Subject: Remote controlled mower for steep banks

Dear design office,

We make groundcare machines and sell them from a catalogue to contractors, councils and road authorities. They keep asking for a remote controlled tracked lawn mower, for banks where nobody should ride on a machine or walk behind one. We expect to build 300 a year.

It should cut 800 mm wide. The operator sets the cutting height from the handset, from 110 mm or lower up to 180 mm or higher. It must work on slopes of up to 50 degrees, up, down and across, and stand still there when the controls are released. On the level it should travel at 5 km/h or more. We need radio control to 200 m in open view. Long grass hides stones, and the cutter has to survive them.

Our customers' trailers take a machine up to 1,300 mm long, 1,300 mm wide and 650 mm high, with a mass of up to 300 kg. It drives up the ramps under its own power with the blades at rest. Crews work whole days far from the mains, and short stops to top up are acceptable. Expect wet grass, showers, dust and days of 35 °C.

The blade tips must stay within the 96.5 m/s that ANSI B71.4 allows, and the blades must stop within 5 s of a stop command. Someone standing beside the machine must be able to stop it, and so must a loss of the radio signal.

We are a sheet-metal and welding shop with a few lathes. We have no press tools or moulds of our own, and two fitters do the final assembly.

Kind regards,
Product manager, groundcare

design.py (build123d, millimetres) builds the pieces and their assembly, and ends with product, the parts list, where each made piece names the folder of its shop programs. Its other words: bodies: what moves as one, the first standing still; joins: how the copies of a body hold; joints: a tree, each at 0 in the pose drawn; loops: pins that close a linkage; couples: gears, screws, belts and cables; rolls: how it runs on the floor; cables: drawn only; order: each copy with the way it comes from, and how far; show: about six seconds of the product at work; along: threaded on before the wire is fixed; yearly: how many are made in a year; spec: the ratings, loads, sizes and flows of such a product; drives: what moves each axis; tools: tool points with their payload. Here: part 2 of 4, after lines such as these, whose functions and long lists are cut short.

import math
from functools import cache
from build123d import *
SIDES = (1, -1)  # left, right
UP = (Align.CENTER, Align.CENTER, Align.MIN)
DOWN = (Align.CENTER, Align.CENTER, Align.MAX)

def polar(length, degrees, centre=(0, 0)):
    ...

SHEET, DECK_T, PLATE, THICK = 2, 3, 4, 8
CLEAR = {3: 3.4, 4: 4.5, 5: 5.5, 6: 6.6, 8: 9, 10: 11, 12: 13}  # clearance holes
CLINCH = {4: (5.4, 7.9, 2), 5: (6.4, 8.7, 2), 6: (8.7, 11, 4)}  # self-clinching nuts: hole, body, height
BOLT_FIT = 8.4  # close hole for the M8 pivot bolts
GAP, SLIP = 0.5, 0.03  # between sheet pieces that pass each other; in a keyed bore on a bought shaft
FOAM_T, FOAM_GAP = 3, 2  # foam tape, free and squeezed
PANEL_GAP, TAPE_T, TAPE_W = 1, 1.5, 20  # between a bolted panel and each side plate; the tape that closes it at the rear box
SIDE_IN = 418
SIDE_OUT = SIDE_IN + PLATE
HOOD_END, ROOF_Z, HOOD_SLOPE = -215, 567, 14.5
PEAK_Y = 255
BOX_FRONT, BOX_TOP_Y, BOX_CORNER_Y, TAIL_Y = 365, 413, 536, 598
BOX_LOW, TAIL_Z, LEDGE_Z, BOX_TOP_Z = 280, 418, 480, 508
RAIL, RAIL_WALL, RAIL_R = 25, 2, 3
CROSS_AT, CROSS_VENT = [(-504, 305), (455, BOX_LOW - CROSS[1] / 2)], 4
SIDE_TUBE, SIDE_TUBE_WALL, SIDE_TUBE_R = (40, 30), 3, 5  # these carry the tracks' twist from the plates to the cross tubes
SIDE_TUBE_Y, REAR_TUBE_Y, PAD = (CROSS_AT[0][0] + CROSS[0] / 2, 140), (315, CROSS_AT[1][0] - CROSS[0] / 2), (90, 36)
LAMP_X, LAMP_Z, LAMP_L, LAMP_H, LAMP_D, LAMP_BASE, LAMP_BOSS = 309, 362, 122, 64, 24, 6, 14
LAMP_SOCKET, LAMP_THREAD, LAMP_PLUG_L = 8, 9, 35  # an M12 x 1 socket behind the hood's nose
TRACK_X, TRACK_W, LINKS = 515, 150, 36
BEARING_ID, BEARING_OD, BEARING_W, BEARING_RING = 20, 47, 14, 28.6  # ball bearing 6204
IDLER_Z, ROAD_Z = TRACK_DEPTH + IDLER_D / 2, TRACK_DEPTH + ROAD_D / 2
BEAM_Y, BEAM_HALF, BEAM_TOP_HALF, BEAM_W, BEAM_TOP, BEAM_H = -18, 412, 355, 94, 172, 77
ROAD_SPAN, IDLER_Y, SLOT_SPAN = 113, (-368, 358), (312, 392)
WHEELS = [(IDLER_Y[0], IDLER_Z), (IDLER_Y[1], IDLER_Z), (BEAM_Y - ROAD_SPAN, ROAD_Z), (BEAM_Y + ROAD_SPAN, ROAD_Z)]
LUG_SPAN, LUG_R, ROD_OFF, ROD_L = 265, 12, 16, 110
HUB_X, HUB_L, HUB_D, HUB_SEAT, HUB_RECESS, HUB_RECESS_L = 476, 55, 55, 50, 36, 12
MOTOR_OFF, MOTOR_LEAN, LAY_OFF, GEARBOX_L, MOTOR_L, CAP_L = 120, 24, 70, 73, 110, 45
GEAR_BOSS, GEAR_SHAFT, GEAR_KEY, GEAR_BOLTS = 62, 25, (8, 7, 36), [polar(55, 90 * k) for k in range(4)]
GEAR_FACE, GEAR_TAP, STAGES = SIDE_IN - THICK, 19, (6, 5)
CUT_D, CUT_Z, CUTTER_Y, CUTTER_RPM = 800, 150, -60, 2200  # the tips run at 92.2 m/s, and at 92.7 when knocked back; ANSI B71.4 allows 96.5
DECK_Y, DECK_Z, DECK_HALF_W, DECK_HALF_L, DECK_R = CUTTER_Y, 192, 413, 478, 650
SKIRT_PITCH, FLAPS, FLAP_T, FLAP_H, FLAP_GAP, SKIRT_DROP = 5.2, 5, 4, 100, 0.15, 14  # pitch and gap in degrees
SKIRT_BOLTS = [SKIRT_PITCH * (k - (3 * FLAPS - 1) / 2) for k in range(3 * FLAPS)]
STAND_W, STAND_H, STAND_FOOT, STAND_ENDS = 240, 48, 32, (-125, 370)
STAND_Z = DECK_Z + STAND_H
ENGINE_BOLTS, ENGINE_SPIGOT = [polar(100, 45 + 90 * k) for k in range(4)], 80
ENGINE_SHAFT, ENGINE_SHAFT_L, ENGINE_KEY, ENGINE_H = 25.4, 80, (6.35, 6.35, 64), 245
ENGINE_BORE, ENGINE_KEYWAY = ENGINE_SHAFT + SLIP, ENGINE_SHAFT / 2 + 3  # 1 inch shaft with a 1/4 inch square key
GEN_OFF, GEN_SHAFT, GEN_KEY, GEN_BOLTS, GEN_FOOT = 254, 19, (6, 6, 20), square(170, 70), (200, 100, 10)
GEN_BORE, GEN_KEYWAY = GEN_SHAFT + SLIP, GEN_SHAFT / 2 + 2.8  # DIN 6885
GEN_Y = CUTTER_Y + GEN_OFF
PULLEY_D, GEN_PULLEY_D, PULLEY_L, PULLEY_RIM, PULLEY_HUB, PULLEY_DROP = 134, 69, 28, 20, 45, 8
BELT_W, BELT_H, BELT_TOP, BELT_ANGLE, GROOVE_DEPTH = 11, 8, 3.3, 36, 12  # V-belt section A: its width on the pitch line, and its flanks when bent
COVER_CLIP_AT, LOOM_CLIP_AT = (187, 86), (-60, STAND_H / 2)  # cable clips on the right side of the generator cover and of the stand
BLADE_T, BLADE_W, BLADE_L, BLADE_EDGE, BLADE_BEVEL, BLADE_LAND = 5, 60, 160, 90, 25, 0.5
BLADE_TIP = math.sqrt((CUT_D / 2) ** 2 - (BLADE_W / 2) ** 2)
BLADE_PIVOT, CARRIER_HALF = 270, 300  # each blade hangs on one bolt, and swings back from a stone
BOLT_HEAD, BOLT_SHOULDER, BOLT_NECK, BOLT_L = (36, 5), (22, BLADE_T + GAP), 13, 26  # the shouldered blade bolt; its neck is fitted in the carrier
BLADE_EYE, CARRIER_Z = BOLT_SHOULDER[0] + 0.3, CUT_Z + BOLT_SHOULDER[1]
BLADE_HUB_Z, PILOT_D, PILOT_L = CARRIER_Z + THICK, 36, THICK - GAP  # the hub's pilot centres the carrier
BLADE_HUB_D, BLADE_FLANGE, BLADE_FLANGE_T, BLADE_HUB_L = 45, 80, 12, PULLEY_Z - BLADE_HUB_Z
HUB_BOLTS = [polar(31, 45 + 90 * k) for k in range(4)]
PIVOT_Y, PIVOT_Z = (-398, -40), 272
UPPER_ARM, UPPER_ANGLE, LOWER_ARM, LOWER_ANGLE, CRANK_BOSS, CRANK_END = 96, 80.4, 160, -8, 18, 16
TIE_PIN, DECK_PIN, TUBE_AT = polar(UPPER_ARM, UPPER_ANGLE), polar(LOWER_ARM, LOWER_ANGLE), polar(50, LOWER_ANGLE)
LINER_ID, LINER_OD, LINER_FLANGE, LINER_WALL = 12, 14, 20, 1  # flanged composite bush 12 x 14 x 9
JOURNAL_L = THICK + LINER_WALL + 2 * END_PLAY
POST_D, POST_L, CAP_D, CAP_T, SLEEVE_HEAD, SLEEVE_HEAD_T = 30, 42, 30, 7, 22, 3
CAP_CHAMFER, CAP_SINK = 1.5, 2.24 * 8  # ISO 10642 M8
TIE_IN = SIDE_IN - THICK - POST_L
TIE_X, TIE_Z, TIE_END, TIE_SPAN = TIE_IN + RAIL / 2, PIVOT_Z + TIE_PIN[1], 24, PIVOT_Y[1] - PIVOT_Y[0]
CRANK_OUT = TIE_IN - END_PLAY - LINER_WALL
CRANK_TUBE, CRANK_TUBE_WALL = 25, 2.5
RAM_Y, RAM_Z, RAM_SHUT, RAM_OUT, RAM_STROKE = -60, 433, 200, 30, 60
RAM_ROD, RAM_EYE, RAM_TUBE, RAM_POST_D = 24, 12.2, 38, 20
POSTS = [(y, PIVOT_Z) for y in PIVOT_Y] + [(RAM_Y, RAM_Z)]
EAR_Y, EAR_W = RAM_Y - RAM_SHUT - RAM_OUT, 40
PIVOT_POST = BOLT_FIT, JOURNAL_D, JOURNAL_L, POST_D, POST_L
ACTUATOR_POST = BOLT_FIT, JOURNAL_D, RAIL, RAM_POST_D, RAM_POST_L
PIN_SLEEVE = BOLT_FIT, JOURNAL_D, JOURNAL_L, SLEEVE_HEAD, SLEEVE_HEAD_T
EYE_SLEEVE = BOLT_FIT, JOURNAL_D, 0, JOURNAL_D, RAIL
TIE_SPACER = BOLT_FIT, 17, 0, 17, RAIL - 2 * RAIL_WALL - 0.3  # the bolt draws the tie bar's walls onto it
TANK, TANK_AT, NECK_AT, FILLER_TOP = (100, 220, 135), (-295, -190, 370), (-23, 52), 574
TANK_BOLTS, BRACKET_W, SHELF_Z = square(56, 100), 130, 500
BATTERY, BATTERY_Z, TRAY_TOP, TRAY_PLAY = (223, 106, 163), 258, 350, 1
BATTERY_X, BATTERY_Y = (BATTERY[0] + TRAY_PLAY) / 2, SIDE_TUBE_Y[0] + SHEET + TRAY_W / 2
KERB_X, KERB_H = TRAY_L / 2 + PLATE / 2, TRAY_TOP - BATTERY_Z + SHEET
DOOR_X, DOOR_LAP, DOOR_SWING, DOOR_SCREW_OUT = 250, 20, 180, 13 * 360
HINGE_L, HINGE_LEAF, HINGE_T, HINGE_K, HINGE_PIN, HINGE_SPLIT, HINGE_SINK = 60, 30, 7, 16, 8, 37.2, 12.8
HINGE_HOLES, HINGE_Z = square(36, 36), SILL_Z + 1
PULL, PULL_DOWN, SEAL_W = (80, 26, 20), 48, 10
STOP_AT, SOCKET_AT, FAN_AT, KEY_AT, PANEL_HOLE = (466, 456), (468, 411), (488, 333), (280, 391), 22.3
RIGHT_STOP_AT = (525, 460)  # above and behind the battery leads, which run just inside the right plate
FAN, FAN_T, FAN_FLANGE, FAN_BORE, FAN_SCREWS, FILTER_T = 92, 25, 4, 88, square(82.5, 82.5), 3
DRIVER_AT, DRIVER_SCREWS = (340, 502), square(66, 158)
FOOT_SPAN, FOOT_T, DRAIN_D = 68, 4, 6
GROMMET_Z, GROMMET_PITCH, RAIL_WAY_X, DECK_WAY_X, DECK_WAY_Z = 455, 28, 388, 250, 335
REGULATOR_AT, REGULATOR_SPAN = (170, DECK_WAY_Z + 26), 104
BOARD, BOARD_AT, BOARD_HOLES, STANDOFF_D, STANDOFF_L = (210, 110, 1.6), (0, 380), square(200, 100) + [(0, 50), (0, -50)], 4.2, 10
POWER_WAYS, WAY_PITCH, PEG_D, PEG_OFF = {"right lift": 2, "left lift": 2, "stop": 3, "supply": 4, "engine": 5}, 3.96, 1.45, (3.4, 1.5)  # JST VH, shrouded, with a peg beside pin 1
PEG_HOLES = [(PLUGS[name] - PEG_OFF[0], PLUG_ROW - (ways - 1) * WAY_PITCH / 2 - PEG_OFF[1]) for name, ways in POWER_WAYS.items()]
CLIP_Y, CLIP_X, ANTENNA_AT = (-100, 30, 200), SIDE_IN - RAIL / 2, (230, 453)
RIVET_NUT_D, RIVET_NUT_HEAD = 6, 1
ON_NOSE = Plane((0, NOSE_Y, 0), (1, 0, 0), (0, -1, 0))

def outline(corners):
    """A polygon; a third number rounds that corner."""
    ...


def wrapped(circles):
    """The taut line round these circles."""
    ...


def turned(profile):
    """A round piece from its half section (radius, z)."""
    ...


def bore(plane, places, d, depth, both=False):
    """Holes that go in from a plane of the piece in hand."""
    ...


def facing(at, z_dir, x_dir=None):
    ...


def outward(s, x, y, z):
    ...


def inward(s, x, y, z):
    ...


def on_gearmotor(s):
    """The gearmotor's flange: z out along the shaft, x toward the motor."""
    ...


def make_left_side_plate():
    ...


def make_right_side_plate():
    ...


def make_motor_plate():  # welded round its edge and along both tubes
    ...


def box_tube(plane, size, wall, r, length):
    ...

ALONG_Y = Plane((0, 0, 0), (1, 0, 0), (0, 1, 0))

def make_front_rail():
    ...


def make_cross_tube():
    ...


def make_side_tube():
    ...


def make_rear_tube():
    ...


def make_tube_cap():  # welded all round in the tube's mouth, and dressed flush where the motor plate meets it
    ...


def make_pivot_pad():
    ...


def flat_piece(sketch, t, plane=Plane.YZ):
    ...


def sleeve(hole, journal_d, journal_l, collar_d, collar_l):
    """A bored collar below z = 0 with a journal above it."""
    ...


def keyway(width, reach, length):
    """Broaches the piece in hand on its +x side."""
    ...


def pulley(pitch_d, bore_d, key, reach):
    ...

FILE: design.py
def make_generator_pulley():
    return pulley(GEN_PULLEY_D, GEN_BORE, GEN_KEY, GEN_KEYWAY)


def make_blade_hub():
    with BuildPart() as hub:
        Cylinder(BLADE_FLANGE / 2, BLADE_FLANGE_T, align=UP)
        Cylinder(BLADE_HUB_D / 2, BLADE_HUB_L, align=UP)
        Cylinder((PILOT_D - SLIP) / 2, PILOT_L, align=DOWN)
        Hole(ENGINE_BORE / 2)
        ends = hub.edges().filter_by(GeomType.CIRCLE).group_by(Axis.Z)
        chamfer(ends[-1] + [end.sort_by(SortBy.RADIUS)[-1] for end in ends[:2]], 0.5)
        bore(Plane.XY.offset(BLADE_FLANGE_T), HUB_BOLTS, 8, BLADE_FLANGE_T)
        with Locations((0, 0, -PILOT_L)):
            keyway(ENGINE_KEY[0], ENGINE_KEYWAY, PILOT_L + BLADE_HUB_L)
    return hub.part


def make_blade_carrier():
    half = [(CARRIER_HALF, -BLADE_W / 2 + 4, 6), (CARRIER_HALF, BLADE_W / 2 - 4, 6), (0, BLADE_FLANGE / 2 + 2, 300)]
    with BuildPart() as carrier:
        with BuildSketch():
            add(outline(half + [(-x, -y, r) for x, y, r in half]))
        extrude(amount=THICK)
        bore(Plane.XY.offset(THICK), [(0, 0)], PILOT_D, THICK)
        bore(Plane.XY.offset(THICK), [(s * BLADE_PIVOT, 0) for s in SIDES], BOLT_NECK, THICK)
        bore(Plane.XY.offset(THICK), HUB_BOLTS, CLEAR[8], THICK)
    return carrier.part


def make_blade():
    root, half, heel = BLADE_TIP - BLADE_L, BLADE_W / 2, BLADE_TIP - BLADE_EDGE
    with BuildPart() as blade:
        with BuildSketch():
            add(outline([(root, 10 - half, 18), (heel - 12, 10 - half), (heel, -half), (BLADE_TIP, -half), (BLADE_TIP, half), (root, half, 18)]))
        extrude(amount=BLADE_T)
        split(bisect_by=Plane((0, -half, BLADE_LAND), (1, 0, 0), (0, *polar(1, BLADE_BEVEL - 90))))  # the cutting edge
        bore(Plane.XY.offset(BLADE_T), [(BLADE_PIVOT, 0)], BLADE_EYE, BLADE_T)
    return blade.part


# ---------------------------------------------------------------- lift

def make_crank():
    with BuildSketch() as crank:
        add(Face(wrapped([(0, 0, CRANK_BOSS), (*TUBE_AT, CRANK_BOSS + 4), (*DECK_PIN, CRANK_END), (*TUBE_AT, CRANK_BOSS + 4)])))
        add(Face(wrapped([(0, 0, CRANK_BOSS + 1), (*TIE_PIN, CRANK_END)])))
        fillet(crank.vertices().sort_by_distance((20, 15, 0))[0], 12)
        with Locations((0, 0), TIE_PIN, DECK_PIN):
            Circle(LINER_OD / 2, mode=Mode.SUBTRACT)
        with Locations(TUBE_AT):
            Circle(CRANK_TUBE / 2 + 0.15, mode=Mode.SUBTRACT)
    return flat_piece(crank.sketch, THICK)


def make_crank_tube():
    with BuildPart() as tube:
        with BuildSketch(Plane.YZ):
            Circle(CRANK_TUBE / 2)
            Circle(CRANK_TUBE / 2 - CRANK_TUBE_WALL, mode=Mode.SUBTRACT)
        extrude(amount=CRANK_OUT, both=True)
    return tube.part


def make_tie_bar():
    with BuildPart() as bar:
        add(box_tube(ALONG_Y.offset(-TIE_END), (RAIL, RAIL), RAIL_WALL, RAIL_R, TIE_SPAN + 2 * TIE_END))
        bore(Plane.YZ, [(0, 0), (TIE_SPAN, 0)], BOLT_FIT, RAIL, both=True)
    return bar.part


def make_tie_ear():
    with BuildSketch() as ear:
        Circle(EAR_W / 2)
        Rectangle(EAR_W, RAM_Z - TIE_Z + 6, align=(Align.CENTER, Align.MAX))
        Circle(BOLT_FIT / 2, mode=Mode.SUBTRACT)
    return flat_piece(ear.sketch, PLATE)


def make_pivot_post():
    return sleeve(*PIVOT_POST)


def make_actuator_post():
    return sleeve(*ACTUATOR_POST)


def make_pin_sleeve():
    return sleeve(*PIN_SLEEVE)


def make_eye_sleeve():
    return sleeve(*EYE_SLEEVE)


def make_tie_spacer():
    return sleeve(*TIE_SPACER)


def make_pivot_cap():
    with BuildPart() as cap:
        Cylinder(CAP_D / 2, CAP_T, align=UP)
        chamfer(cap.edges().group_by(Axis.Z)[-1], CAP_CHAMFER)
        with Locations((0, 0, CAP_T)):
            CounterSinkHole(BOLT_FIT / 2, CAP_SINK / 2, counter_sink_angle=90)
    return cap.part


def make_control_board():
    with BuildPart() as board:
        with BuildSketch():
            Rectangle(*BOARD[:2])
        extrude(amount=BOARD[2])
        bore(Plane.XY.offset(BOARD[2]), BOARD_HOLES, 3.2, BOARD[2])
        bore(Plane.XY.offset(BOARD[2]), PEG_HOLES, PEG_D, BOARD[2])
    return board.part


# ---------------------------------------------------------------- bought units

def rod(at, way, d, length, mode=Mode.ADD):
    """A round boss or hole on the piece in hand."""
    with Locations(facing(at, way)):
        Cylinder(d / 2, length, align=UP, mode=mode)


def block(x, y, z, r=0, mode=Mode.ADD):
    """A block between these pairs of limits on the piece in hand; r rounds it in plan."""
    with BuildSketch(Plane.XY.offset(z[0])) as plan:
        with Locations((sum(x) / 2, sum(y) / 2)):
            RectangleRounded(x[1] - x[0], y[1] - y[0], r) if r else Rectangle(x[1] - x[0], y[1] - y[0])
    extrude(plan.sketch, amount=z[1] - z[0], mode=mode)


def ring(inner, outer, low, high):
    with BuildPart() as piece:
        rod((0, 0, low), (0, 0, 1), outer, high - low)
        rod((0, 0, low), (0, 0, 1), inner, high - low, Mode.SUBTRACT)
    return piece.part


Z, X, Y = (0, 0, 1), (1, 0, 0), (0, 1, 0)
GEAR_ROOM, GEAR_BEARINGS, GEAR_NOSE = (-61, -20), (-20, 30), 58
MOTOR_END, MOTOR_FLAT, MOTOR_GLAND = -GEARBOX_L - MOTOR_L, 66, (MOTOR_OFF + 70, 0, -GEARBOX_L - MOTOR_L + 16)
MOTOR_MIDDLE, GLAND_H = -GEARBOX_L - MOTOR_L / 2, 6
SHAFT_START = HUB_X - GEAR_FACE
SHAFT_END = SHAFT_START + HUB_L - HUB_RECESS_L - 1
GEAR_KEY_AT = (GEAR_SHAFT / 2 - 4, 0, (SHAFT_START + SHAFT_END) / 2)
PINIONS = (LAY_OFF / (1 + STAGES[0]), (MOTOR_OFF - LAY_OFF) / (1 + STAGES[1]))  # pitch radii


def make_gearbox():
    with BuildPart() as case:
        with BuildSketch():
            add(Face(wrapped([(0, 0, 72), (MOTOR_OFF, 0, 68)])))
        extrude(amount=-GEARBOX_L)
        chamfer(case.edges().group_by(Axis.Z)[0], 4)
        rod((0, 0, 0), Z, GEAR_BOSS, GEAR_NOSE)
        with BuildSketch(Plane.XY.offset(GEAR_ROOM[0])):
            add(Face(wrapped([(0, 0, 63), (MOTOR_OFF - 20, 0, 50)])))
        extrude(amount=GEAR_ROOM[1] - GEAR_ROOM[0], mode=Mode.SUBTRACT)
        rod((0, 0, GEAR_ROOM[1]), Z, 52, GEAR_NOSE - GEAR_ROOM[1], Mode.SUBTRACT)
        rod((LAY_OFF, 0, -68), Z, 12.06, 58, Mode.SUBTRACT)
        rod((MOTOR_OFF, 0, -GEARBOX_L), Z, 17.06, 20, Mode.SUBTRACT)
        bore(Plane.XY, GEAR_BOLTS, 10, GEAR_TAP)
    return case.part


def make_output_bearing():
    return ring(GEAR_SHAFT + 0.06, 52, 0, 15)


def make_output_seal():
    return ring(GEAR_SHAFT + 0.06, 52, GEAR_NOSE - 8, GEAR_NOSE - 1)


def make_output_shaft():
    with BuildPart() as shaft:
        rod((0, 0, -42), Z, 2 * (LAY_OFF - PINIONS[0]) - 0.4, 18)
        rod((0, 0, -24), Z, 32, 3.9)
        rod((0, 0, -24), Z, GEAR_SHAFT, SHAFT_END + 24)
        rod((0, 0, GEAR_NOSE + 0.5), Z, 32, SHAFT_START - GEAR_NOSE - 0.5)
        chamfer(shaft.edges().group_by(Axis.Z)[-1], 1)
        with BuildSketch(Plane(GEAR_KEY_AT, Z, X)):
            SlotOverall(GEAR_KEY[2], GEAR_KEY[0])
        extrude(amount=GEAR_KEY[1], mode=Mode.SUBTRACT)
        bore(Plane.XY.offset(SHAFT_END), [(0, 0)], 10, 25)
    return shaft.part


def make_lay_gear():
    with BuildPart() as gear:
        rod((LAY_OFF, 0, -67.8), Z, 12, 57.6)
        rod((LAY_OFF, 0, -58), Z, 2 * (MOTOR_OFF - LAY_OFF - PINIONS[1]) - 0.4, 13)
        rod((LAY_OFF, 0, -45), Z, 2 * PINIONS[0], 22)
    return gear.part


def make_motor_rotor():
    with BuildPart() as rotor:
        rod((MOTOR_OFF, 0, MOTOR_END - 30), Z, 17, -MOTOR_END - 29)
        rod((MOTOR_OFF, 0, -59), Z, 2 * PINIONS[1], 15)
        rod((MOTOR_OFF, 0, MOTOR_END + 23), Z, 75, 64)
        rod((MOTOR_OFF, 0, MOTOR_END - 7.2), Z, 76, 7)  # brake disc
    return rotor.part


def make_motor_stator():
    with BuildPart() as stator:
        rod((MOTOR_OFF, 0, MOTOR_END + 23), Z, 122, 64)
        rod((MOTOR_OFF, 0, MOTOR_END + 13), Z, 108, 84)  # end windings
        rod((MOTOR_OFF, 0, MOTOR_END), Z, 76, MOTOR_L, Mode.SUBTRACT)
    return stator.part


def make_motor_frame():
    with BuildPart() as frame:
        with BuildSketch(Plane.XY.offset(MOTOR_END)):
            with Locations((MOTOR_OFF, 0)):
                RegularPolygon(MOTOR_FLAT, 8, major_radius=False, rotation=22.5)
        extrude(amount=MOTOR_L)
        for low in (MOTOR_END, -GEARBOX_L - 14):  # end shields
            block((MOTOR_OFF - 69, MOTOR_OFF + 69), (-69, 69), (low, low + 14), 26)
        with Locations((MOTOR_OFF, 0, MOTOR_MIDDLE)):
            with PolarLocations(MOTOR_FLAT + 8, 4, 45):  # tie bolts
                Cylinder(5, MOTOR_L)
            with PolarLocations(MOTOR_FLAT, 3, 90, 270), GridLocations(0, 16, 1, 3):  # fins
                Box(10, 4, MOTOR_L - 30)
        block((MOTOR_OFF + 60, MOTOR_OFF + 70), (-22, 22), (MOTOR_END + 3, MOTOR_MIDDLE + 15), 3)
        rod((MOTOR_OFF, 0, MOTOR_END + 10), Z, 122, MOTOR_L - 20, Mode.SUBTRACT)
        rod((MOTOR_OFF, 0, MOTOR_END), Z, 17.06, MOTOR_L, Mode.SUBTRACT)
    return frame.part


def make_motor_gland():
    with BuildPart() as gland:
        rod(MOTOR_GLAND, X, 25, GLAND_H)
        fillet(gland.edges().group_by(Axis.X)[-1], 2)
    return gland.part


def make_motor_brake():
    with BuildPart() as brake:
        rod((MOTOR_OFF, 0, MOTOR_END - 38), Z, 103, 38)
        rod((MOTOR_OFF, 0, MOTOR_END - 7.4), Z, 80, 7.4, Mode.SUBTRACT)
        rod((MOTOR_OFF, 0, MOTOR_END - 38), Z, 30, 38, Mode.SUBTRACT)
        for s in SIDES:  # screwed home, these two lift the brake for towing
            rod((MOTOR_OFF, s * 38, MOTOR_END - 40.5), Z, 9, 2.5)
    return brake.part


def make_motor_cap():
    with BuildPart() as cap:
        with BuildSketch(Plane.XY.offset(MOTOR_END)):
            with Locations((MOTOR_OFF, 0)):
                Circle(82)
                Rectangle(144, 170, mode=Mode.INTERSECT)
        extrude(amount=-CAP_L)
        chamfer(cap.edges().group_by(Axis.Z)[0], 6)
        rod((MOTOR_OFF, 0, MOTOR_END + 4 - CAP_L), Z, 126, CAP_L, Mode.SUBTRACT)
        for s in SIDES:
            rod((MOTOR_OFF + 28, s * 52, MOTOR_END - CAP_L - 3), Z, 9, 3)  # screw heads
    return cap.part


ENGINE_DECK, ENGINE_FAN, ENGINE_RING = 130, 176, 200
STARTER_AT, FUEL_INLET, ENGINE_PLUG, STARTER_STUDS = (50, 128), (-165, -45, 90), (-125, 56, 72), (38, 55)
ENGINE_KEY_AT = (ENGINE_SHAFT / 2 - 3.6, 0, -(ENGINE_SHAFT_L + PULLEY_DROP) / 2)
CRANK_TAP, CRANK_THREAD, CRANK_PITCH, CUTTER_BOLT_L = 30, 11.11, 1.27, 38.1  # 7/16-20 UNF x 1 1/2
TAIL_PIPE, TAIL_LEAN = (190, -85, ENGINE_DECK - 10), 25


def make_crankcase():
    with BuildPart() as case:
        block((-112, 112), (-115, 115), (0, ENGINE_DECK), 55)
        block((-118, 118), (-121, 121), (24, 36), 60)  # sump joint
        rod((0, 0, -PLATE), Z, ENGINE_SPIGOT, PLATE)
        rod((0, -110, 75), (0, -1, 0), 104, 115)  # cylinder and head
        for k in range(9):
            block((-72, 72), (-130 - 11 * k, -126 - 11 * k), (18, ENGINE_DECK))
        block((-48, 48), (-255, -224), (35, 115), 10)  # rocker cover
        rod((-135, -190, 80), X, 34, 270)  # inlet and exhaust
        block((-150, -108), (-75, -25), (60, 110), 8)  # carburettor
        rod(FUEL_INLET, X, 7, 16)
        rod((100, 40, 50), (0.7, 0, 1), 26, 62)  # oil filler
        block((-140, -108), (20, ENGINE_PLUG[1]), (STARTER_STUDS[1], 90), 4)  # starter solenoid, with the loom's terminals
        block((-100, 100), (-103, 103), (42, ENGINE_DECK - 14), 45, Mode.SUBTRACT)
        rod((0, -100, 75), (0, -1, 0), 60, 100, Mode.SUBTRACT)
        rod((0, 0, -PLATE), Z, 35.06, ENGINE_DECK + PLATE, Mode.SUBTRACT)
        bore(Plane.XY.offset(24), ENGINE_BOLTS, 10, 24)
    return case.part


def make_crankshaft():
    with BuildPart() as shaft:
        rod((0, 0, -ENGINE_SHAFT_L), Z, ENGINE_SHAFT, ENGINE_SHAFT_L)  # 1 inch shaft with a 1/4 inch key
        chamfer(shaft.edges().group_by(Axis.Z)[0], 1)
        rod((0, 0, -PULLEY_DROP), Z, 35, ENGINE_DECK + 20)
        for low in (42.2, ENGINE_DECK - 36.2):  # webs
            rod((0, 0, low), Z, 120, 22)
        rod((0, 0, ENGINE_DECK + 8), Z, 190, 34)  # flywheel and fan
        with Locations((0, 0, ENGINE_DECK + 42)):
            with PolarLocations(66, 12):
                Box(44, 3, 28, align=UP)
        with BuildSketch(Plane(ENGINE_KEY_AT, Z, X)):
            SlotOverall(ENGINE_KEY[2], ENGINE_KEY[0])
        extrude(amount=ENGINE_KEY[1], mode=Mode.SUBTRACT)
        rod((0, 0, -ENGINE_SHAFT_L), Z, CRANK_THREAD, CRANK_TAP, Mode.SUBTRACT)
    return shaft.part


def make_engine_shroud():
    with BuildPart() as shroud:
        with BuildSketch(Plane.XY.offset(ENGINE_DECK)):
            add(Face(wrapped([(0, 0, 142), (-75, -185, 50), (75, -185, 50)])))
            with Locations(STARTER_AT):
                RectangleRounded(80, 84, 30)
        extrude(amount=86)
        fillet(shroud.edges().group_by(Axis.Z)[-1], 14)
        with Locations((0, 0, ENGINE_DECK + 86)):
            Cone(ENGINE_RING / 2 + 12, ENGINE_RING / 2 + 4, ENGINE_H - ENGINE_DECK - 92, align=UP)
        with BuildSketch(Plane.XY.offset(ENGINE_DECK)):
            add(Face(wrapped([(0, 0, 130), (-70, -175, 44), (70, -175, 44)])))
        extrude(amount=78, mode=Mode.SUBTRACT)
        Hole(ENGINE_FAN / 2)
    return shroud.part


def make_engine_ring():
    with BuildPart() as bezel:
        add(ring(ENGINE_FAN, ENGINE_RING, ENGINE_H - 6, ENGINE_H))
        chamfer(bezel.edges().group_by(Axis.Z)[-1], 2)
    return bezel.part


def make_engine_grille():
    with BuildPart() as grille:
        with BuildSketch(Plane.XY.offset(ENGINE_H - 8)):
            for k in range(7):
                Circle(ENGINE_FAN / 2 - 10 * k)
                Circle(ENGINE_FAN / 2 - 10 * k - 4, mode=Mode.SUBTRACT)
            with PolarLocations(52, 12):
                Rectangle(68, 4)
            Circle(19)
        extrude(amount=5)
    return grille.part


def make_silencer():  # its tail pipe blows up and back through the open bay behind the hood
    way = Vector(0, *polar(1, 90 - TAIL_LEAN))
    with BuildPart() as can:
        block((135, 235), (-215, -40), (35, ENGINE_DECK - 2))
        fillet(can.edges(), 22)
        rod(TAIL_PIPE, way, 28, 100)
        rod(Vector(TAIL_PIPE) + way * 95, way, 38, 40)  # spark arrester
        rod(TAIL_PIPE, way, 25, 135, Mode.SUBTRACT)
    return can.part


def make_air_cleaner():
    with BuildPart() as box:
        block((-220, -135), (-235, -75), (40, ENGINE_DECK - 2))
        fillet(box.edges(), 12)
    return box.part


def make_starter():
    with BuildPart() as starter:
        rod((*STARTER_AT, 40), Z, 54, ENGINE_DECK - 40)
        block((-112, 112), (-115, 115), (0, ENGINE_DECK), 55, Mode.SUBTRACT)
    return starter.part


def make_flywheel_brake():  # its coil holds the shoe 1 mm off the flywheel; it stops the cutter even without the belt
    with BuildPart() as brake:
        block((-112, -90), (-20, 20), (ENGINE_DECK, ENGINE_DECK + 40))
        rod((0, 0, ENGINE_DECK), Z, 192, 40, Mode.SUBTRACT)
    return brake.part


GEN_H, GEN_SHAFT_END, GEN_PLUG, JACK_BOSS = 115, 1 - PULLEY_DROP - PULLEY_L, (0, 72, DECK_WAY_Z - STAND_Z), 72
BRAKE_D, BRAKE_H, BRAKE_LEAD = 103, 38, (-30, 50, GEN_H + 20)
BRAKE_BOLTS, BRAKE_TAP = [polar(45, 60 + 120 * k) for k in range(3)], 15
GEN_KEY_AT = (GEN_SHAFT / 2 - 3.5, 0, (GEN_SHAFT_END - PULLEY_DROP) / 2)


def make_generator_case():
    with BuildPart() as case:
        Cylinder(66, GEN_H, align=UP)
        chamfer(case.edges().group_by(Axis.Z)[-1], 8)
        with Locations((0, 0, 30)), PolarLocations(66, 18):
            Box(10, 8, 50, align=UP, mode=Mode.SUBTRACT)
        block((-GEN_FOOT[0] / 2, GEN_FOOT[0] / 2), (-GEN_FOOT[1] / 2, GEN_FOOT[1] / 2), (0, GEN_FOOT[2]), 15)
        rod((0, 0, -PLATE), Z, 40, PLATE)
        rod(GEN_PLUG, (0, -1, 0), 22, 10)
        rod((0, JACK_BOSS, ROD_OFF), (0, -1, 0), 22, 10)
        rod((0, JACK_BOSS, ROD_OFF), (0, -1, 0), 10, 18, Mode.SUBTRACT)
        rod((0, 0, -PLATE), Z, 25.06, GEN_H + PLATE, Mode.SUBTRACT)
        rod((0, 0, 29.8), Z, 72, 65.4, Mode.SUBTRACT)
        bore(Plane.XY.offset(GEN_FOOT[2]), GEN_BOLTS, CLEAR[8], GEN_FOOT[2])
        bore(Plane.XY.offset(GEN_H), BRAKE_BOLTS, 5, BRAKE_TAP)
    return case.part


def make_generator_brake():  # its springs stop the cutter through the belt
    with BuildPart() as brake:
        rod((0, 0, GEN_H), Z, BRAKE_D, BRAKE_H)
        rod(BRAKE_LEAD, (0, -1, 0), 10, 15)
        rod((0, 0, GEN_H), Z, 80, 7.4, Mode.SUBTRACT)
        bore(Plane.XY.offset(GEN_H + BRAKE_H), BRAKE_BOLTS, CLEAR[5], BRAKE_H)
    return brake.part


def make_generator_rotor():
    with BuildPart() as rotor:
        rod((0, 0, GEN_SHAFT_END), Z, GEN_SHAFT, 30)
        chamfer(rotor.edges().group_by(Axis.Z)[0], 0.5)
        rod((0, 0, -PULLEY_DROP), Z, 25, PULLEY_DROP + GEN_H + 1)
        rod((0, 0, GEN_H + 0.2), Z, 76, 7)  # brake disc
        rod((0, 0, 30), Z, 71, 65)
        with BuildSketch(Plane(GEN_KEY_AT, Z, X)):
            SlotOverall(GEN_KEY[2], GEN_KEY[0])
        extrude(amount=GEN_KEY[1], mode=Mode.SUBTRACT)
        rod((0, 0, GEN_SHAFT_END), Z, 8, 20, Mode.SUBTRACT)
    return rotor.part


def make_belt():
    run = wrapped([(0, 0, PULLEY_D / 2), (0, GEN_OFF, GEN_PULLEY_D / 2)])
    top, low = [BELT_W / 2 + out * math.tan(math.radians(BELT_ANGLE / 2)) for out in (BELT_TOP, BELT_TOP - BELT_H)]
    with BuildPart() as belt:
        with BuildSketch(Plane((0, -PULLEY_D / 2, 0), (0, -1, 0), X)):
            add(outline([(BELT_TOP, -top), (BELT_TOP, top), (BELT_TOP - BELT_H, low), (BELT_TOP - BELT_H, -low)]))
        sweep(path=run)
    return belt.part


RAM_GEAR, RAM_COLLAR, RAM_NOSE, RAM_LEAD = (15, 45), 108, 174, (-RAM_TUBE, 0, 7)


def make_actuator_housing():
    """The rear pin lies along y at the origin, the rod points to +z, the motor lies at -x."""
    with BuildPart() as housing:
        with BuildSketch(Plane.XY.offset(RAM_GEAR[0])):
            with Locations((-RAM_TUBE / 2, 0)):
                SlotCenterToCenter(RAM_TUBE, RAM_TUBE + 6)
        extrude(amount=RAM_GEAR[1] - RAM_GEAR[0])
        fillet(housing.edges().group_by(Axis.Z)[0], 2.5)
        block((-12, 12), (-RAM_ROD / 2, RAM_ROD / 2), (0, RAM_GEAR[0]))
        rod((0, -RAM_ROD / 2, 0), Y, 24, RAM_ROD)
        rod((0, -RAM_ROD / 2, 0), Y, RAM_EYE, RAM_ROD, Mode.SUBTRACT)
        rod((0, 0, RAM_GEAR[1]), Z, RAM_TUBE + 1, RAM_COLLAR - RAM_GEAR[1])
        rod((0, 0, RAM_GEAR[1]), Z, RAM_ROD + 0.2, RAM_COLLAR, Mode.SUBTRACT)
        rod(RAM_LEAD, Z, 10, 10)
    return housing.part


def make_actuator_tube():
    return ring(RAM_ROD + 0.2, RAM_TUBE, RAM_COLLAR, RAM_NOSE - 8)


def make_actuator_wiper():
    return ring(RAM_ROD + 0.2, RAM_TUBE + 1, RAM_NOSE - 8, RAM_NOSE)


def make_actuator_motor():
    with BuildPart() as motor:
        rod((-RAM_TUBE, 0, RAM_GEAR[1]), Z, 35, 62)
        fillet(motor.edges().group_by(Axis.Z)[-1], 3)
    return motor.part


def make_actuator_rod():
    with BuildPart() as ram:
        rod((0, 0, RAM_GEAR[1]), Z, RAM_ROD, RAM_SHUT + 12 - RAM_GEAR[1])
        chamfer(ram.edges().group_by(Axis.Z)[-1], 2)
        rod((0, -RAM_ROD, RAM_SHUT), Y, RAM_EYE, 2 * RAM_ROD, Mode.SUBTRACT)
    return ram.part


NECK_D, NECK_TOP, TANK_TAP = 44, FILLER_TOP - TANK_AT[2] - 4, (0, TANK[1] / 2 + 32, 14)
VALVE_D, VALVE_L, AIRWAY_D, AIRWAY_OFF = 16, 14, 2, 25.5  # the cap's vent valve, and its airway out under the cap's skirt


def make_tank():
    with BuildPart() as tank:
        Box(*TANK, align=UP)
        fillet(tank.edges(), 10)
        rod((*NECK_AT, TANK[2] - 10), Z, NECK_D, NECK_TOP - TANK[2] + 10)
        rod(TANK_TAP, (0, -1, 0), 8, 14)
        rod((0, TANK[1] / 2 - 2, TANK_TAP[2]), Y, 16, 20)  # the tap and its lever, fixed in the open position
        block((-2, 2), (TANK[1] / 2 + 6, TANK[1] / 2 + 30), (TANK_TAP[2] + 7, TANK_TAP[2] + 18), 1.5)
        block((3 - TANK[0] / 2, TANK[0] / 2 - 3), (3 - TANK[1] / 2, TANK[1] / 2 - 3), (5, TANK[2] - 5), 8, Mode.SUBTRACT)
        rod((*NECK_AT, TANK[2] - 10), Z, NECK_D - 7, NECK_TOP, Mode.SUBTRACT)
        rod((0, 0, TANK_TAP[2]), Y, 8, TANK[1] / 2)  # draw tube
        rod(TANK_TAP, (0, -1, 0), 5, TANK_TAP[1], Mode.SUBTRACT)
        for place in TANK_BOLTS:  # moulded-in inserts
            rod((*place, 0), Z, 16, 15)
        bore(Plane.XY.offset(11), TANK_BOLTS, 6, 11)
    return tank.part

def make_fuel_pickup():  # a limp hose from the middle of the tank, whose weighted filter falls to the lowest corner
    with BuildPart() as pickup:
        rod((0, 0, TANK_TAP[2]), (0, -1, 0), 8, 80)
        rod((0, -80, TANK_TAP[2]), (0, -1, 0), 18, 22)
        rod((0, 0, TANK_TAP[2]), (0, -1, 0), 5, 102, Mode.SUBTRACT)
    return pickup.part


def make_filler_cap():
    with BuildPart() as cap:
        rod((*NECK_AT, NECK_TOP - 56), Z, 58, 60)
        fillet(cap.edges().group_by(Axis.Z)[-1], 3)
        rod((*NECK_AT, NECK_TOP - 56), Z, NECK_D, 56, Mode.SUBTRACT)
        rod((*NECK_AT, NECK_TOP - VALVE_L), Z, VALVE_D, VALVE_L)  # the valve keeps the fuel in on slopes; it is shut, and one with the cap
        crown = Plane.XY.offset(NECK_TOP + AIRWAY_D)
        bore(crown, [NECK_AT], VALVE_D / 2, VALVE_L)
        bore(crown, [polar(AIRWAY_OFF, 90, NECK_AT)], AIRWAY_D + 1, NECK_TOP)
        rod(crown.from_local_coords(NECK_AT), Y, AIRWAY_D, AIRWAY_OFF, Mode.SUBTRACT)
    return cap.part


LED_PLACES = [(s * x, z) for s in SIDES for x, rows in ((48, (-13, 0, 13)), (35, (-10, 0, 10)), (22, (0,))) for z in rows]


def make_lamp_body():
    with BuildPart() as body:
        block((-LAMP_L / 2, LAMP_L / 2), (-LAMP_H / 2, LAMP_H / 2), (0, LAMP_BASE), 6)
        block((3 - LAMP_L / 2, LAMP_L / 2 - 3), (5 - LAMP_H / 2, LAMP_H / 2 - 5), (LAMP_BASE, LAMP_D - 5), 3)
        with Locations([(*p, LAMP_D - 5) for p in LED_PLACES]):
            Cone(2, 4.5, 5, align=DOWN, mode=Mode.SUBTRACT)
        Cylinder(LAMP_BOSS / 2, LAMP_SOCKET + FOAM_GAP, align=DOWN)
        Cylinder(6, LAMP_SOCKET + FOAM_GAP + LAMP_THREAD, align=DOWN)
    return body.part


def make_lamp_plug():  # undone through the side window before the hood comes off
    with BuildPart() as plug:
        Cylinder(7.5, 14, align=UP)
        Cylinder(5.5, LAMP_PLUG_L, align=UP)
        rod((0, 0, 0), Z, 12, LAMP_THREAD + 1, Mode.SUBTRACT)
    return plug.part


def make_lamp_lens():
    with BuildPart() as lens:
        block((-LAMP_L / 2, LAMP_L / 2), (2 - LAMP_H / 2, LAMP_H / 2 - 2), (LAMP_BASE, LAMP_D), 6)
        chamfer(lens.edges().group_by(Axis.Z)[-1], 2.5)
        block((3 - LAMP_L / 2, LAMP_L / 2 - 3), (5 - LAMP_H / 2, LAMP_H / 2 - 5), (LAMP_BASE, LAMP_D - 3), 3, Mode.SUBTRACT)
    return lens.part


SWITCH_THREAD, SWITCH_DEEP = 22, 45


def panel_unit(collar_d, collar_h):
    """A 22 mm panel fitting: collar above z = 0, thread and terminals below."""
    with BuildPart() as body:
        Cylinder(collar_d / 2, collar_h, align=UP)
        fillet(body.edges().group_by(Axis.Z)[-1], 1.5)
        Cylinder(SWITCH_THREAD / 2, 16, align=DOWN)
        block((-8, 8), (-7, 7), (-SWITCH_DEEP, -16), 2)
    return body.part


def make_panel_nut():
    with BuildPart() as nut:
        with BuildSketch():
            RegularPolygon(13.5, 6, major_radius=False)
            Circle(SWITCH_THREAD / 2, mode=Mode.SUBTRACT)
        extrude(amount=5)
    return nut.part


def make_stop_body():
    return panel_unit(48, 4)


def make_stop_head():
    with BuildPart() as head:
        rod((0, 0, 4), Z, 38, 13)
        fillet(head.edges().group_by(Axis.Z)[-1], 5)
        bore(Plane.XY.offset(17), [(0, 0)], 20, 4)
    return head.part


def make_stop_lock():
    with BuildPart() as lock:
        rod((0, 0, 13), Z, 20, 7)
        block((-1, 1), (-5, 5), (16, 20), mode=Mode.SUBTRACT)
    return lock.part


def make_charging_socket():
    with BuildPart() as socket:
        add(panel_unit(34, 9))
        block((-24, -12), (-6, 6), (2, 9), 2)  # the flap's tab
        block((10, 19), (2, 16), (0, 10), 2)  # its hinge
    return socket.part


KEY_STEM = BOX_TOP_Z - LEDGE_Z + 1


def make_key_switch():
    return panel_unit(36, KEY_STEM)


def make_key_switch_head():
    with BuildPart() as head:
        rod((0, 0, KEY_STEM), Z, 64, 12)
        fillet(head.edges().group_by(Axis.Z)[-1], 6)
        bore(Plane.XY.offset(KEY_STEM + 12), [(0, 0)], 22, 2)
    return head.part


def make_keys():
    with BuildPart() as keys:
        with BuildSketch(Plane((0, 0, KEY_STEM + 10), (0.75, -0.66, 0), (-0.66, -0.75, 0))):
            Rectangle(8, 14, align=(Align.CENTER, Align.MIN))
            with Locations((0, 26)):
                RectangleRounded(24, 30, 9)
        extrude(amount=4, both=True)
        rod((0, 0, KEY_STEM + 30), (-0.55, -0.62, -0.28), 9, 38)  # the spare on its ring
    return keys.part


def make_fan():
    with BuildPart() as fan:
        for low in (0, FAN_T - FAN_FLANGE):
            block((-FAN / 2, FAN / 2), (-FAN / 2, FAN / 2), (low, low + FAN_FLANGE), 4)
        Cylinder(FAN / 2 - 0.2, FAN_T, align=UP)
        with Locations(FAN_SCREWS):
            Cylinder(4, FAN_T, align=UP)
        Hole(FAN_BORE / 2)
        Cylinder(18.5, 3, align=UP)
        with PolarLocations(31, 4):
            Box(28, 4, 3, align=UP)
        bore(Plane.XY.offset(FAN_T), FAN_SCREWS, 4.3, FAN_T)
    return fan.part


def make_fan_rotor():
    with BuildPart() as rotor:
        rod((0, 0, 3), Z, 37, FAN_T - 4)
        with Locations((0, 0, 14)), PolarLocations(29, 7):
            Box(26, 22, 1.5, rotation=(45, 0, 0))
    return rotor.part


def make_fan_filter():
    with BuildPart() as guard:
        block((-FAN / 2, FAN / 2), (-FAN / 2, FAN / 2), (0, FILTER_T), 3)
        with GridLocations(0, 5, 1, 15):
            Box(70, 2, FILTER_T, align=UP, mode=Mode.SUBTRACT)
        bore(Plane.XY.offset(FILTER_T), FAN_SCREWS, CLEAR[4], FILTER_T)
    return guard.part


POLE, POLE_Y, POLE_D, POLE_H, POLE_TAP, FUSE_BAR, FUSE_REACH = 90, 30, 16, 12, 12, 2, 42
POLE_TOP = BATTERY[2] + POLE_H


def make_battery():
    with BuildPart() as battery:
        block((-BATTERY[0] / 2, BATTERY[0] / 2), (-BATTERY[1] / 2, BATTERY[1] / 2), (0, BATTERY[2]), 6)
        fillet(battery.edges().group_by(Axis.Z)[0], 3)
        for s in SIDES:
            rod((s * POLE, POLE_Y, BATTERY[2]), Z, POLE_D, POLE_H)
        bore(Plane.XY.offset(POLE_TOP), [(s * POLE, POLE_Y) for s in SIDES], 6, POLE_TAP)
    return battery.part


def make_pole_fuse():
    with BuildPart() as fuse:
        block((-9, 9), (-FUSE_REACH, 9), (0, FUSE_BAR), 3)
        block((-10, 10), (-FUSE_REACH, 22 - FUSE_REACH), (FUSE_BAR, 14), 2)
        rod((0, 11 - FUSE_REACH, 14), Z, 8, 8)
        bore(Plane.XY.offset(FUSE_BAR), [(0, 0)], CLEAR[6], FUSE_BAR)
    return fuse.part


def make_pole_boot():  # pushed over the bolt's head; the leads leave under its skirt
    with BuildPart() as boot:
        block((-17, 17), (-17, 17), (2 - POLE_H, 11), 6)
        fillet(boot.edges().group_by(Axis.Z)[-1], 3)
        block((-15, 15), (-15, 15), (-POLE_H, 3), 4, Mode.SUBTRACT)
        block((-17, 17), (-6, 6), (-POLE_H, 1), mode=Mode.SUBTRACT)
        block((-9.5, 9.5), (-17, 17), (-POLE_H, 1), mode=Mode.SUBTRACT)
        rod((0, 0, 0), Z, 11.2, 8, Mode.SUBTRACT)
    return boot.part


DRIVER_H, CONTACTOR_H, BREAKER_H, BLOCK_H, RECEIVER_H, REGULATOR_H, STUD_D, STUD_H = 48, 70, 60, 30, 30, 30, 10, 8
DRIVER_STUDS = {"minus": (0, 32), "plus": (0, 60), "motor": (0, -51), "signal": (25, -51)}
CONTACTOR_STUDS = {"in": (-12, -14), "out": (12, 14), "coil": (12, -14), "coil minus": (-12, 14)}
BREAKER_STUDS = {"in": (-12, 17), "out": (12, -17), "fuses": (-12, -17)}
FUSE_STUDS = {"feed": (-16, 0), "regulator": (16, 0), "key": (0, -16), "charger": (0, 16)}
EQUALISER_STUDS = {"top": (14, -13), "middle": (14, 0), "bottom": (14, 13)}
BLOCK_STUDS = {(row, k): (19.5 - 13 * k, y) for row, y in (("minus", -14), ("plus", 14)) for k in range(4)}
RECEIVER_STUDS = {"signal": (0, -14), "antenna": (0, 14), "coil in": (17, -7), "coil out": (-17, -7), "hold in": (17, 14), "hold out": (-17, 14)}
REGULATOR_STUDS = {"generator": (-30, 26), "plus": (-20, -24), "minus": (20, -24)}
FINS, FIN_T, FIN_PITCH, FIN_ROOT, FIN_TIP, FIN_FIELDS = 14, 2, 9, 8, 50, ((-102, -38), (38, 68))  # the regulator's upright fins, above and below its terminals
SINK_W = (FINS - 1) * FIN_PITCH + FIN_T


def studs(places, z):
    """Terminals on top of the unit in hand."""
    for name, place in places.items():
        rod((*place, z), Z, 20 if name in ("motor", "generator") else STUD_D, STUD_H)


def make_motor_controller():
    with BuildPart() as unit:
        block((-43, 43), (-86, 86), (0, FOOT_T), 5)
        block((-43, 43), (-70, 70), (FOOT_T, DRIVER_H), 4)
        with Locations((0, -8, DRIVER_H)), GridLocations(9, 0, 9, 1):
            Box(5, 56, 24, mode=Mode.SUBTRACT)
        studs(DRIVER_STUDS, DRIVER_H)
        bore(Plane.XY.offset(FOOT_T), DRIVER_SCREWS, CLEAR[4], FOOT_T)
    return unit.part


def footed_unit(height, places):
    with BuildPart() as unit:
        block((-12, 12), (-FOOT_SPAN / 2 - 7, FOOT_SPAN / 2 + 7), (0, FOOT_T), 5)
        block((-26, 26), (-26, 26), (0, height), 4)
        studs(places, height)
        bore(Plane.XY.offset(FOOT_T), [(0, s * FOOT_SPAN / 2) for s in SIDES], CLEAR[4], FOOT_T)
    return unit.part


def make_contactor():
    return footed_unit(CONTACTOR_H, CONTACTOR_STUDS)


def make_breaker():
    with BuildPart() as breaker:
        add(footed_unit(BREAKER_H, BREAKER_STUDS))
        block((-12, 12), (-4, 4), (BREAKER_H, BREAKER_H + 10), 2)
    return breaker.part


def make_distribution_block():
    return footed_unit(BLOCK_H, BLOCK_STUDS)


def make_fuse_block():
    return footed_unit(BLOCK_H, FUSE_STUDS)


def make_receiver():
    return footed_unit(RECEIVER_H, RECEIVER_STUDS)


def make_equaliser():
    return footed_unit(BLOCK_H, EQUALISER_STUDS)


def make_regulator():
    across, middle = (-SINK_W / 2, SINK_W / 2), (FIN_FIELDS[0][1], FIN_FIELDS[1][0])
    with BuildPart() as unit:
        block(across, middle, (0, FOOT_T))
        block((-44, 44), middle, (0, REGULATOR_H))
        with Locations((0, 0, REGULATOR_H)), GridLocations(9, 0, 9, 1):
            Box(5, 28, 24, mode=Mode.SUBTRACT)
        for start, end in FIN_FIELDS:
            block(across, (start, end), (0, FIN_ROOT))
            with Locations((0, (start + end) / 2, FIN_ROOT)), GridLocations(FIN_PITCH, 0, FINS, 1):
                Box(FIN_T, end - start, FIN_TIP - FIN_ROOT, align=UP)
        studs(REGULATOR_STUDS, REGULATOR_H)
        bore(Plane.XY.offset(FOOT_T), [(s * REGULATOR_SPAN / 2, 0) for s in SIDES], CLEAR[4], FOOT_T)
    return unit.part


def make_antenna():  # a quarter wave long
    with BuildPart() as antenna:
        Cone(5.5, 4, 31, align=UP)
        fillet(antenna.edges().group_by(Axis.Z)[-1], 3)
        Cylinder(3, 10, align=DOWN)
    return antenna.part


def hinge_leaf(side, start, end):
    """A leaf whose barrel reaches from start to end along the pin; the fixed one (-1) holds the pin."""
    with BuildPart() as leaf:
        block(sorted((side * (HINGE_K / 2 + 0.3), side * HINGE_LEAF)), (-HINGE_L / 2, HINGE_L / 2), (0, HINGE_T), 3)
        block(sorted((0, side * (HINGE_K / 2 + 3.3))), (start, end), (0, HINGE_T))
        rod((0, start, HINGE_K / 2), Y, HINGE_K, end - start)
        rod((0, -HINGE_L / 2, HINGE_K / 2), Y, HINGE_PIN + 0.04 * (side > 0), HINGE_L, Mode.SUBTRACT if side > 0 else Mode.ADD)
        with Locations([(x, y, HINGE_T) for x, y in HINGE_HOLES if x * side > 0]):
            CounterSinkHole(3.2, HINGE_SINK / 2, counter_sink_angle=90)
    return leaf.part


def make_fixed_leaf():
    return hinge_leaf(-1, -HINGE_L / 2, HINGE_SPLIT - HINGE_L / 2)


def make_moving_leaf():
    return hinge_leaf(1, HINGE_SPLIT - HINGE_L / 2 + 0.2, HINGE_L / 2)


def make_door_pull():
    x, y, deep = PULL[0] / 2, PULL[1] / 2, PULL[2]
    with BuildPart() as pull:
        block((-x - 3, x + 3), (-y - 3, y + 3), (0, 1.5), 5)
        block((-x, x), (-y, y), (-deep, 0), 3)
        with BuildSketch(Plane.YZ):  # barbs
            for s in SIDES:
                add(outline([(s * y, -SHEET), (s * (y + 0.7), -SHEET), (s * y, -SHEET - 4)]))
        extrude(amount=10, both=True)
        block((1.5 - x, x - 1.5), (1.5 - y, y - 1.5), (1.5 - deep, 0), 1.5, Mode.SUBTRACT)
        block((1.5 - x, x - 1.5), (7 - y, y - 1.5), (0, 1.5), 1.5, Mode.SUBTRACT)  # leaves a lip for the fingers
    return pull.part


def foam(length, width, t, hole=0, places=((0, 0),)):  # at its free thickness
    with BuildPart() as pad:
        Box(length, width, t, align=UP)
        if hole:
            bore(Plane.XY.offset(t), places, hole, t)
    return pad.part


def flange_tape(span, screws, hole):
    """The tape on a panel's side flange, with the screws' places along it."""
    return foam(span[1] - span[0], TAPE_W, TAPE_T, hole, [(at - sum(span) / 2, 0) for at in screws])


def grommet(hole, bore_d):  # its skin, which the cables pierce and which seals on them, is left open
    r, way = hole / 2, bore_d / 2
    return turned([(way, 2), (1.25 * r, 2, 1.5), (1.25 * r, 0), (r, 0), (r, -SHEET), (r + 1.2, -SHEET), (r - 0.8, -SHEET - 3), (way, -SHEET - 3)])


# P-clips: bore, band, from the cable to the screw and to the legs' end, width, hole
RAIL_CLIP, LOOM_CLIP, LEAD_CLIP = (12, 1.2, 14, 19, 10, 4.4), (16, 1.4, 16, 22, 12, 5.3), (25, 1.5, 21, 27, 12, 4.4)


def p_clip(bore_d, t, arm, end, width, hole):
    r, bend, upper = (bore_d + t) / 2, 1 + t / 2, 1.5 * t + 0.2
    fall = math.degrees(math.asin((r + t / 2 - upper - bend) / (r + bend)))
    knee = polar(r + bend, fall)[0]
    with BuildPart() as clip:
        with BuildLine(Plane.XZ) as band:
            Line((end, t / 2), (0, t / 2))
            CenterArc((0, r + t / 2), r, -90, -270 - fall)
            CenterArc((knee, upper + bend), bend, 180 - fall, 90 + fall)
            Line((knee, upper), (end, upper))
        with BuildSketch(Plane((end, 0, t / 2), Y, (-1, 0, 0))):
            Rectangle(width, t)
        sweep(path=band.line)
        bore(Plane.XY, [(arm, 0)], hole, 3 * t, both=True)
        fillet(clip.edges().filter_by(Axis.Z).group_by(Axis.X)[-1], 0.4 * width)
    return clip.part


def in_clip(bore_d, t, arm, *_):
    """Where the screw's head bears on a P-clip, and the middle of its loop."""
    return Pos(arm, 0, 2 * t + 0.2), Pos(0, 0, bore_d / 2 + t)


# ---------------------------------------------------------------- standard parts

HEXAGON = {4: (7, 2.8, 3.2, 5), 5: (8, 3.5, 4.7, 5), 6: (10, 4, 5.2, 7), 8: (13, 5.3, 6.8, 9.2), 10: (16, 6.4, 8.4, 11.4), 12: (18, 7.5, 10.8, 14.4)}  # flats, head, nut, lock nut
FLANGED = {6: (10, 6.6, 14.2), 8: (13, 8.1, 18), 10: (15, 9.2, 22.3)}  # flats, head, flange
PITCH = {3: 0.5, 4: 0.7, 5: 0.8, 6: 1, 8: 1.25, 10: 1.5, 12: 1.75}
WASHER = {8: (8.4, 16, 1.6), 12: (13, 24, 2.5)}
LARGE_WASHER, HEAVY_WASHER, CUTTER_WASHER = (8.4, 24, 2), (8.4, 23, 4), (11.5, 42, 8)


def hexagon(flats, height):
    with BuildPart() as head:
        with BuildSketch():
            RegularPolygon(flats / 2, 6, major_radius=False)
        extrude(amount=height)
        Cone(0.49 * flats + 1.7 * height, 0.49 * flats, height, align=UP, mode=Mode.INTERSECT)
    return head.part


def shank(d, length):
    return turned([(0, 0), (0, -length), (0.4 * d, -length), (d / 2, 0.1 * d - length), (d / 2, 0)])


def hex_socket(flats, top, depth):
    with BuildSketch(Plane.XY.offset(top)) as socket:
        RegularPolygon(flats / 2, 6, major_radius=False)
    extrude(socket.sketch, amount=-depth, mode=Mode.SUBTRACT)


@cache
def hex_bolt(d, length):
    with BuildPart() as bolt:
        add(hexagon(*HEXAGON[d][:2]))
        add(shank(d, length))
    return bolt.part


@cache
def flange_bolt(d, length):
    flats, height, flange = FLANGED[d]
    with BuildPart() as bolt:
        add(hexagon(flats, height))
        add(turned([(0, 0), (flange / 2, 0), (flange / 2, 0.16 * d), (flats / 2 - 0.2, 0.3 * d), (0, 0.3 * d)]))
        add(shank(d, length))
    return bolt.part


def carriage_bolt(d, length):
    with BuildPart() as bolt:
        add(turned([(0, 0), (1.25 * d, 0), (1.25 * d, 0.1 * d), (0.75 * d, 0.42 * d), (0, 0.55 * d)]))
        Box(d + 0.2, d + 0.2, 3, align=DOWN)
        add(shank(d, length))
    return bolt.part


def make_cutter_bolt():
    with BuildPart() as bolt:
        add(hexagon(15.9, 7.1))
        add(shank(CRANK_THREAD, CUTTER_BOLT_L))
    return bolt.part


def make_blade_bolt():
    """Its origin is the middle of the shoulder that bears on the carrier."""
    with BuildPart() as bolt:
        rod((0, 0, BOLT_SHOULDER[1]), Z, *BOLT_HEAD)
        chamfer(bolt.edges().group_by(Axis.Z)[-1], 3)
        rod((0, 0, 0), Z, *BOLT_SHOULDER)
        Cylinder((BOLT_NECK - SLIP) / 2, THICK - 1, align=DOWN)
        add(shank(12, BOLT_L))
        hex_socket(10, BOLT_SHOULDER[1] + BOLT_HEAD[1], 6)
    return bolt.part


@cache
def button_screw(d, length):
    head, height, key = {3: (5.7, 1.65, 2), 4: (7.6, 2.2, 2.5), 5: (9.5, 2.75, 3), 6: (10.5, 3.3, 4)}[d]
    with BuildPart() as screw:
        add(turned([(0, 0), (head / 2, 0), (head / 2, 0.15 * height), (0.45 * head, 0.4 * height), (0.23 * head, height), (0, height)]))
        add(shank(d, length))
        hex_socket(key, height, 0.6 * height)
    return screw.part


@cache
def sunk_screw(d, length):
    with BuildPart() as screw:
        Cone(d / 2, 1.12 * d, 0.62 * d, align=DOWN)
        add(shank(d, length))
        hex_socket(0.625 * d, 0, 0.4 * d)
    return screw.part


@cache
def nut(d, lock=True):
    flats, _, height, tall = HEXAGON[d]
    with BuildPart() as piece:
        add(hexagon(flats, height))
        if lock:
            with Locations((0, 0, height)):
                Cone(0.47 * flats, 0.4 * flats, tall - height, align=UP)
        Hole(d / 2)
    return piece.part


@cache
def washer(inner, outer, t):
    return ring(inner, outer, 0, t)


@cache
def clinch_nut(d):
    hole, body, height = CLINCH[d]
    return turned([(d / 2, -0.9), (hole / 2, -0.9), (hole / 2, 0), (body / 2, 0), (body / 2, height), (d / 2, height)])


def make_rivet_nut():  # the fold that setting raises behind the wall is left off
    r = RIVET_NUT_D / 2
    return turned([(2, -10), (r - 0.4, -10), (r, -9.6), (r, 0), (4.5, 0), (4.5, RIVET_NUT_HEAD), (2.35, RIVET_NUT_HEAD), (2.35, -5.5), (2, -5.5)])


def parallel_key(width, height, length):
    with BuildPart() as key:
        with BuildSketch():
            SlotOverall(length, width)
        extrude(amount=height)
    return key.part


def make_bearing_outer_ring():
    """With the balls and both seals."""
    r, lip, seal = BEARING_OD / 2, BEARING_RING / 2 + 0.05, BEARING_OD / 2 - 3
    half = [(lip, 0.6), (seal, 0.6), (seal, 0), (r - 1, 0), (r, 1)]
    return turned(half + [(x, BEARING_W - z) for x, z in half[::-1]])


def make_liner():
    r, flange = LINER_OD / 2, LINER_FLANGE / 2
    return turned([(LINER_ID / 2, -THICK), (r - 0.2, -THICK), (r, 0.6 - THICK), (r, 0), (flange, 0), (flange, LINER_WALL), (LINER_ID / 2, LINER_WALL, 0.9)])


# ---------------------------------------------------------------- where the copies stand; the left side's come first

BEAM_OUT, BEAM_IN = TRACK_X + BEAM_W / 2, TRACK_X - BEAM_W / 2
TENSIONERS = [(s * (TRACK_X + face * BEAM_W / 2), s * face, end, y) for s in SIDES for face in SIDES for end, y in zip((-1, 1), IDLER_Y)]
AXLES = [(s, y, z, PLATE if z == IDLER_Z else WASHER[12][2]) for s in SIDES for y, z in WHEELS]
SEATS = [(s * TRACK_X, face, y, z) for s, y, z, _ in AXLES for face in SIDES]
PIVOTS = [(s, y, PIVOT_Z) for s in SIDES for y in PIVOT_Y]
TIE_PINS = [(s, y + TIE_PIN[0], z + TIE_PIN[1]) for s, y, z in PIVOTS]
DECK_PINS = [(s, y + DECK_PIN[0], z + DECK_PIN[1]) for s, y, z in PIVOTS]
TIE_FACES = [(outward(s, TIE_IN + RAIL, y, z), inward(s, TIE_IN - JOURNAL_L - SLEEVE_HEAD_T, y, z)) for s, y, z in TIE_PINS]  # the rear bolts go in from inside
SKIRT_PLACES = [(end, angle) for end in (0, 180) for angle in SKIRT_BOLTS]
FLAP_PLACES = [3 * SKIRT_PITCH * (k - (FLAPS - 1) / 2) for k in range(FLAPS)]
ON_ENGINE, ON_GENERATOR, ON_TANK = Pos(0, CUTTER_Y, STAND_Z), Pos(0, GEN_Y, STAND_Z), Pos(*TANK_AT)
ON_RAMS = [facing((s * TIE_X, RAM_Y, RAM_Z), (0, -1, 0), (0, 0, -1)) for s in SIDES]
ON_LAMPS = [ON_NOSE.location * Pos(s * LAMP_X, LAMP_Z) for s in SIDES]
ON_HINGES = [facing((s * DOOR_X, TAIL_Y, HINGE_Z), Y, Z) for s in SIDES]
ON_RIVETS = [facing((s * CLIP_X, y, ROOF_Z - RAIL), (0, 0, -1), (s, 0, 0)) for s in SIDES for y in CLIP_Y]
ON_CLIPS = [rivet * Pos(-RAIL_CLIP[2], 0, RIVET_NUT_HEAD) for rivet in ON_RIVETS[:3]] + [ON_ENGINE * facing((-STAND_W / 2 - SHEET, *COVER_CLIP_AT), (-1, 0, 0), Z) * Pos(-RAIL_CLIP[2], 0)]
ON_LEAD_CLIPS = [rivet * Pos(-LEAD_CLIP[2], 0, RIVET_NUT_HEAD) for rivet in ON_RIVETS[3:]]
ON_LOOM = facing((-STAND_W / 2, CUTTER_Y + LOOM_CLIP_AT[0], DECK_Z + LOOM_CLIP_AT[1]), (-1, 0, 0), (0, 0, -1)) * Pos(-LOOM_CLIP[2], 0)
ON_TRAY = Pos(0, BATTERY_Y, TRAY_TOP)
ON_EQUALISER = outward(1, KERB_X + PLATE / 2, BATTERY_Y, TRAY_TOP - KERB_H / 2) * Rot(Z=90)
ON_ARCS = [Pos(0, DECK_Y) * Rot(Z=end) * Pos(0, DECK_R - DECK_HALF_L) for end in (0, 180)]
ON_STOPS = [outward(1, SIDE_OUT, *STOP_AT), outward(-1, SIDE_OUT, *RIGHT_STOP_AT)]
FLIP, WASHER_Z = Rot(X=180), SHAFT_START + HUB_L - HUB_RECESS_L
ON_POLES = [Pos(s * BATTERY_X + k * POLE, BATTERY_Y + POLE_Y, BATTERY_Z + POLE_TOP) for s in SIDES for k in SIDES]  # +24 V, +12 V twice, 0 V
ON_POLE_BOLTS = [pole * Pos(0, 0, FUSE_BAR * (n % 2 == 0)) for n, pole in enumerate(ON_POLES)]  # each battery has a fuse on its plus
TUBE_X, SIDE_TUBE_Z, REAR_TUBE_Z = SIDE_IN - SIDE_TUBE[0] / 2, CROSS_AT[0][1], BOX_LOW - SIDE_TUBE[1] / 2
TUBE_MOUTHS = [(SIDE_TUBE_Y[1] - PLATE / 2, SIDE_TUBE_Z), (REAR_TUBE_Y[0] + PLATE / 2, REAR_TUBE_Z)]


def handed(s, x, y, z):
    return Pos(s * x, y, z) * Rot(Z=90 - 90 * s)


def copies(piece, places):
    return [place * piece for place in places]


def in_gearmotors(piece, place=Location()):
    return copies(piece, [on_gearmotor(s) * place for s in SIDES])


if __name__ == "__main__":
    assembly = Compound(children=[
        Pos(SIDE_IN + PLATE / 2, 0, 0) * make_left_side_plate(),  # Left side plate-1
        Pos(-SIDE_IN - PLATE / 2, 0, 0) * make_right_side_plate(),  # Right side plate-1
        *copies(make_cross_tube(), [Pos(0, y, z) for y, z in CROSS_AT]),  # Cross tube
        *copies(make_side_tube(), [Pos(s * TUBE_X, SIDE_TUBE_Y[0], SIDE_TUBE_Z) for s in SIDES]),  # Side tube
        *copies(make_rear_tube(), [Pos(s * TUBE_X, REAR_TUBE_Y[0], REAR_TUBE_Z) for s in SIDES]),  # Rear tube
        *copies(make_tube_cap(), [Pos(s * TUBE_X, *p) for s in SIDES for p in TUBE_MOUTHS]),  # Tube cap
        *copies(make_motor_plate(), [Pos(s * (SIDE_IN - THICK / 2), 0, 0) for s in SIDES]),  # Motor plate
        *copies(make_pivot_pad(), [Pos(s * (SIDE_IN - THICK / 2), *p) for s in SIDES for p in POSTS]),  # Pivot pad
        *copies(make_front_rail(), [Pos(s * CLIP_X, PEAK_Y, ROOF_Z) for s in SIDES]),  # Front rail
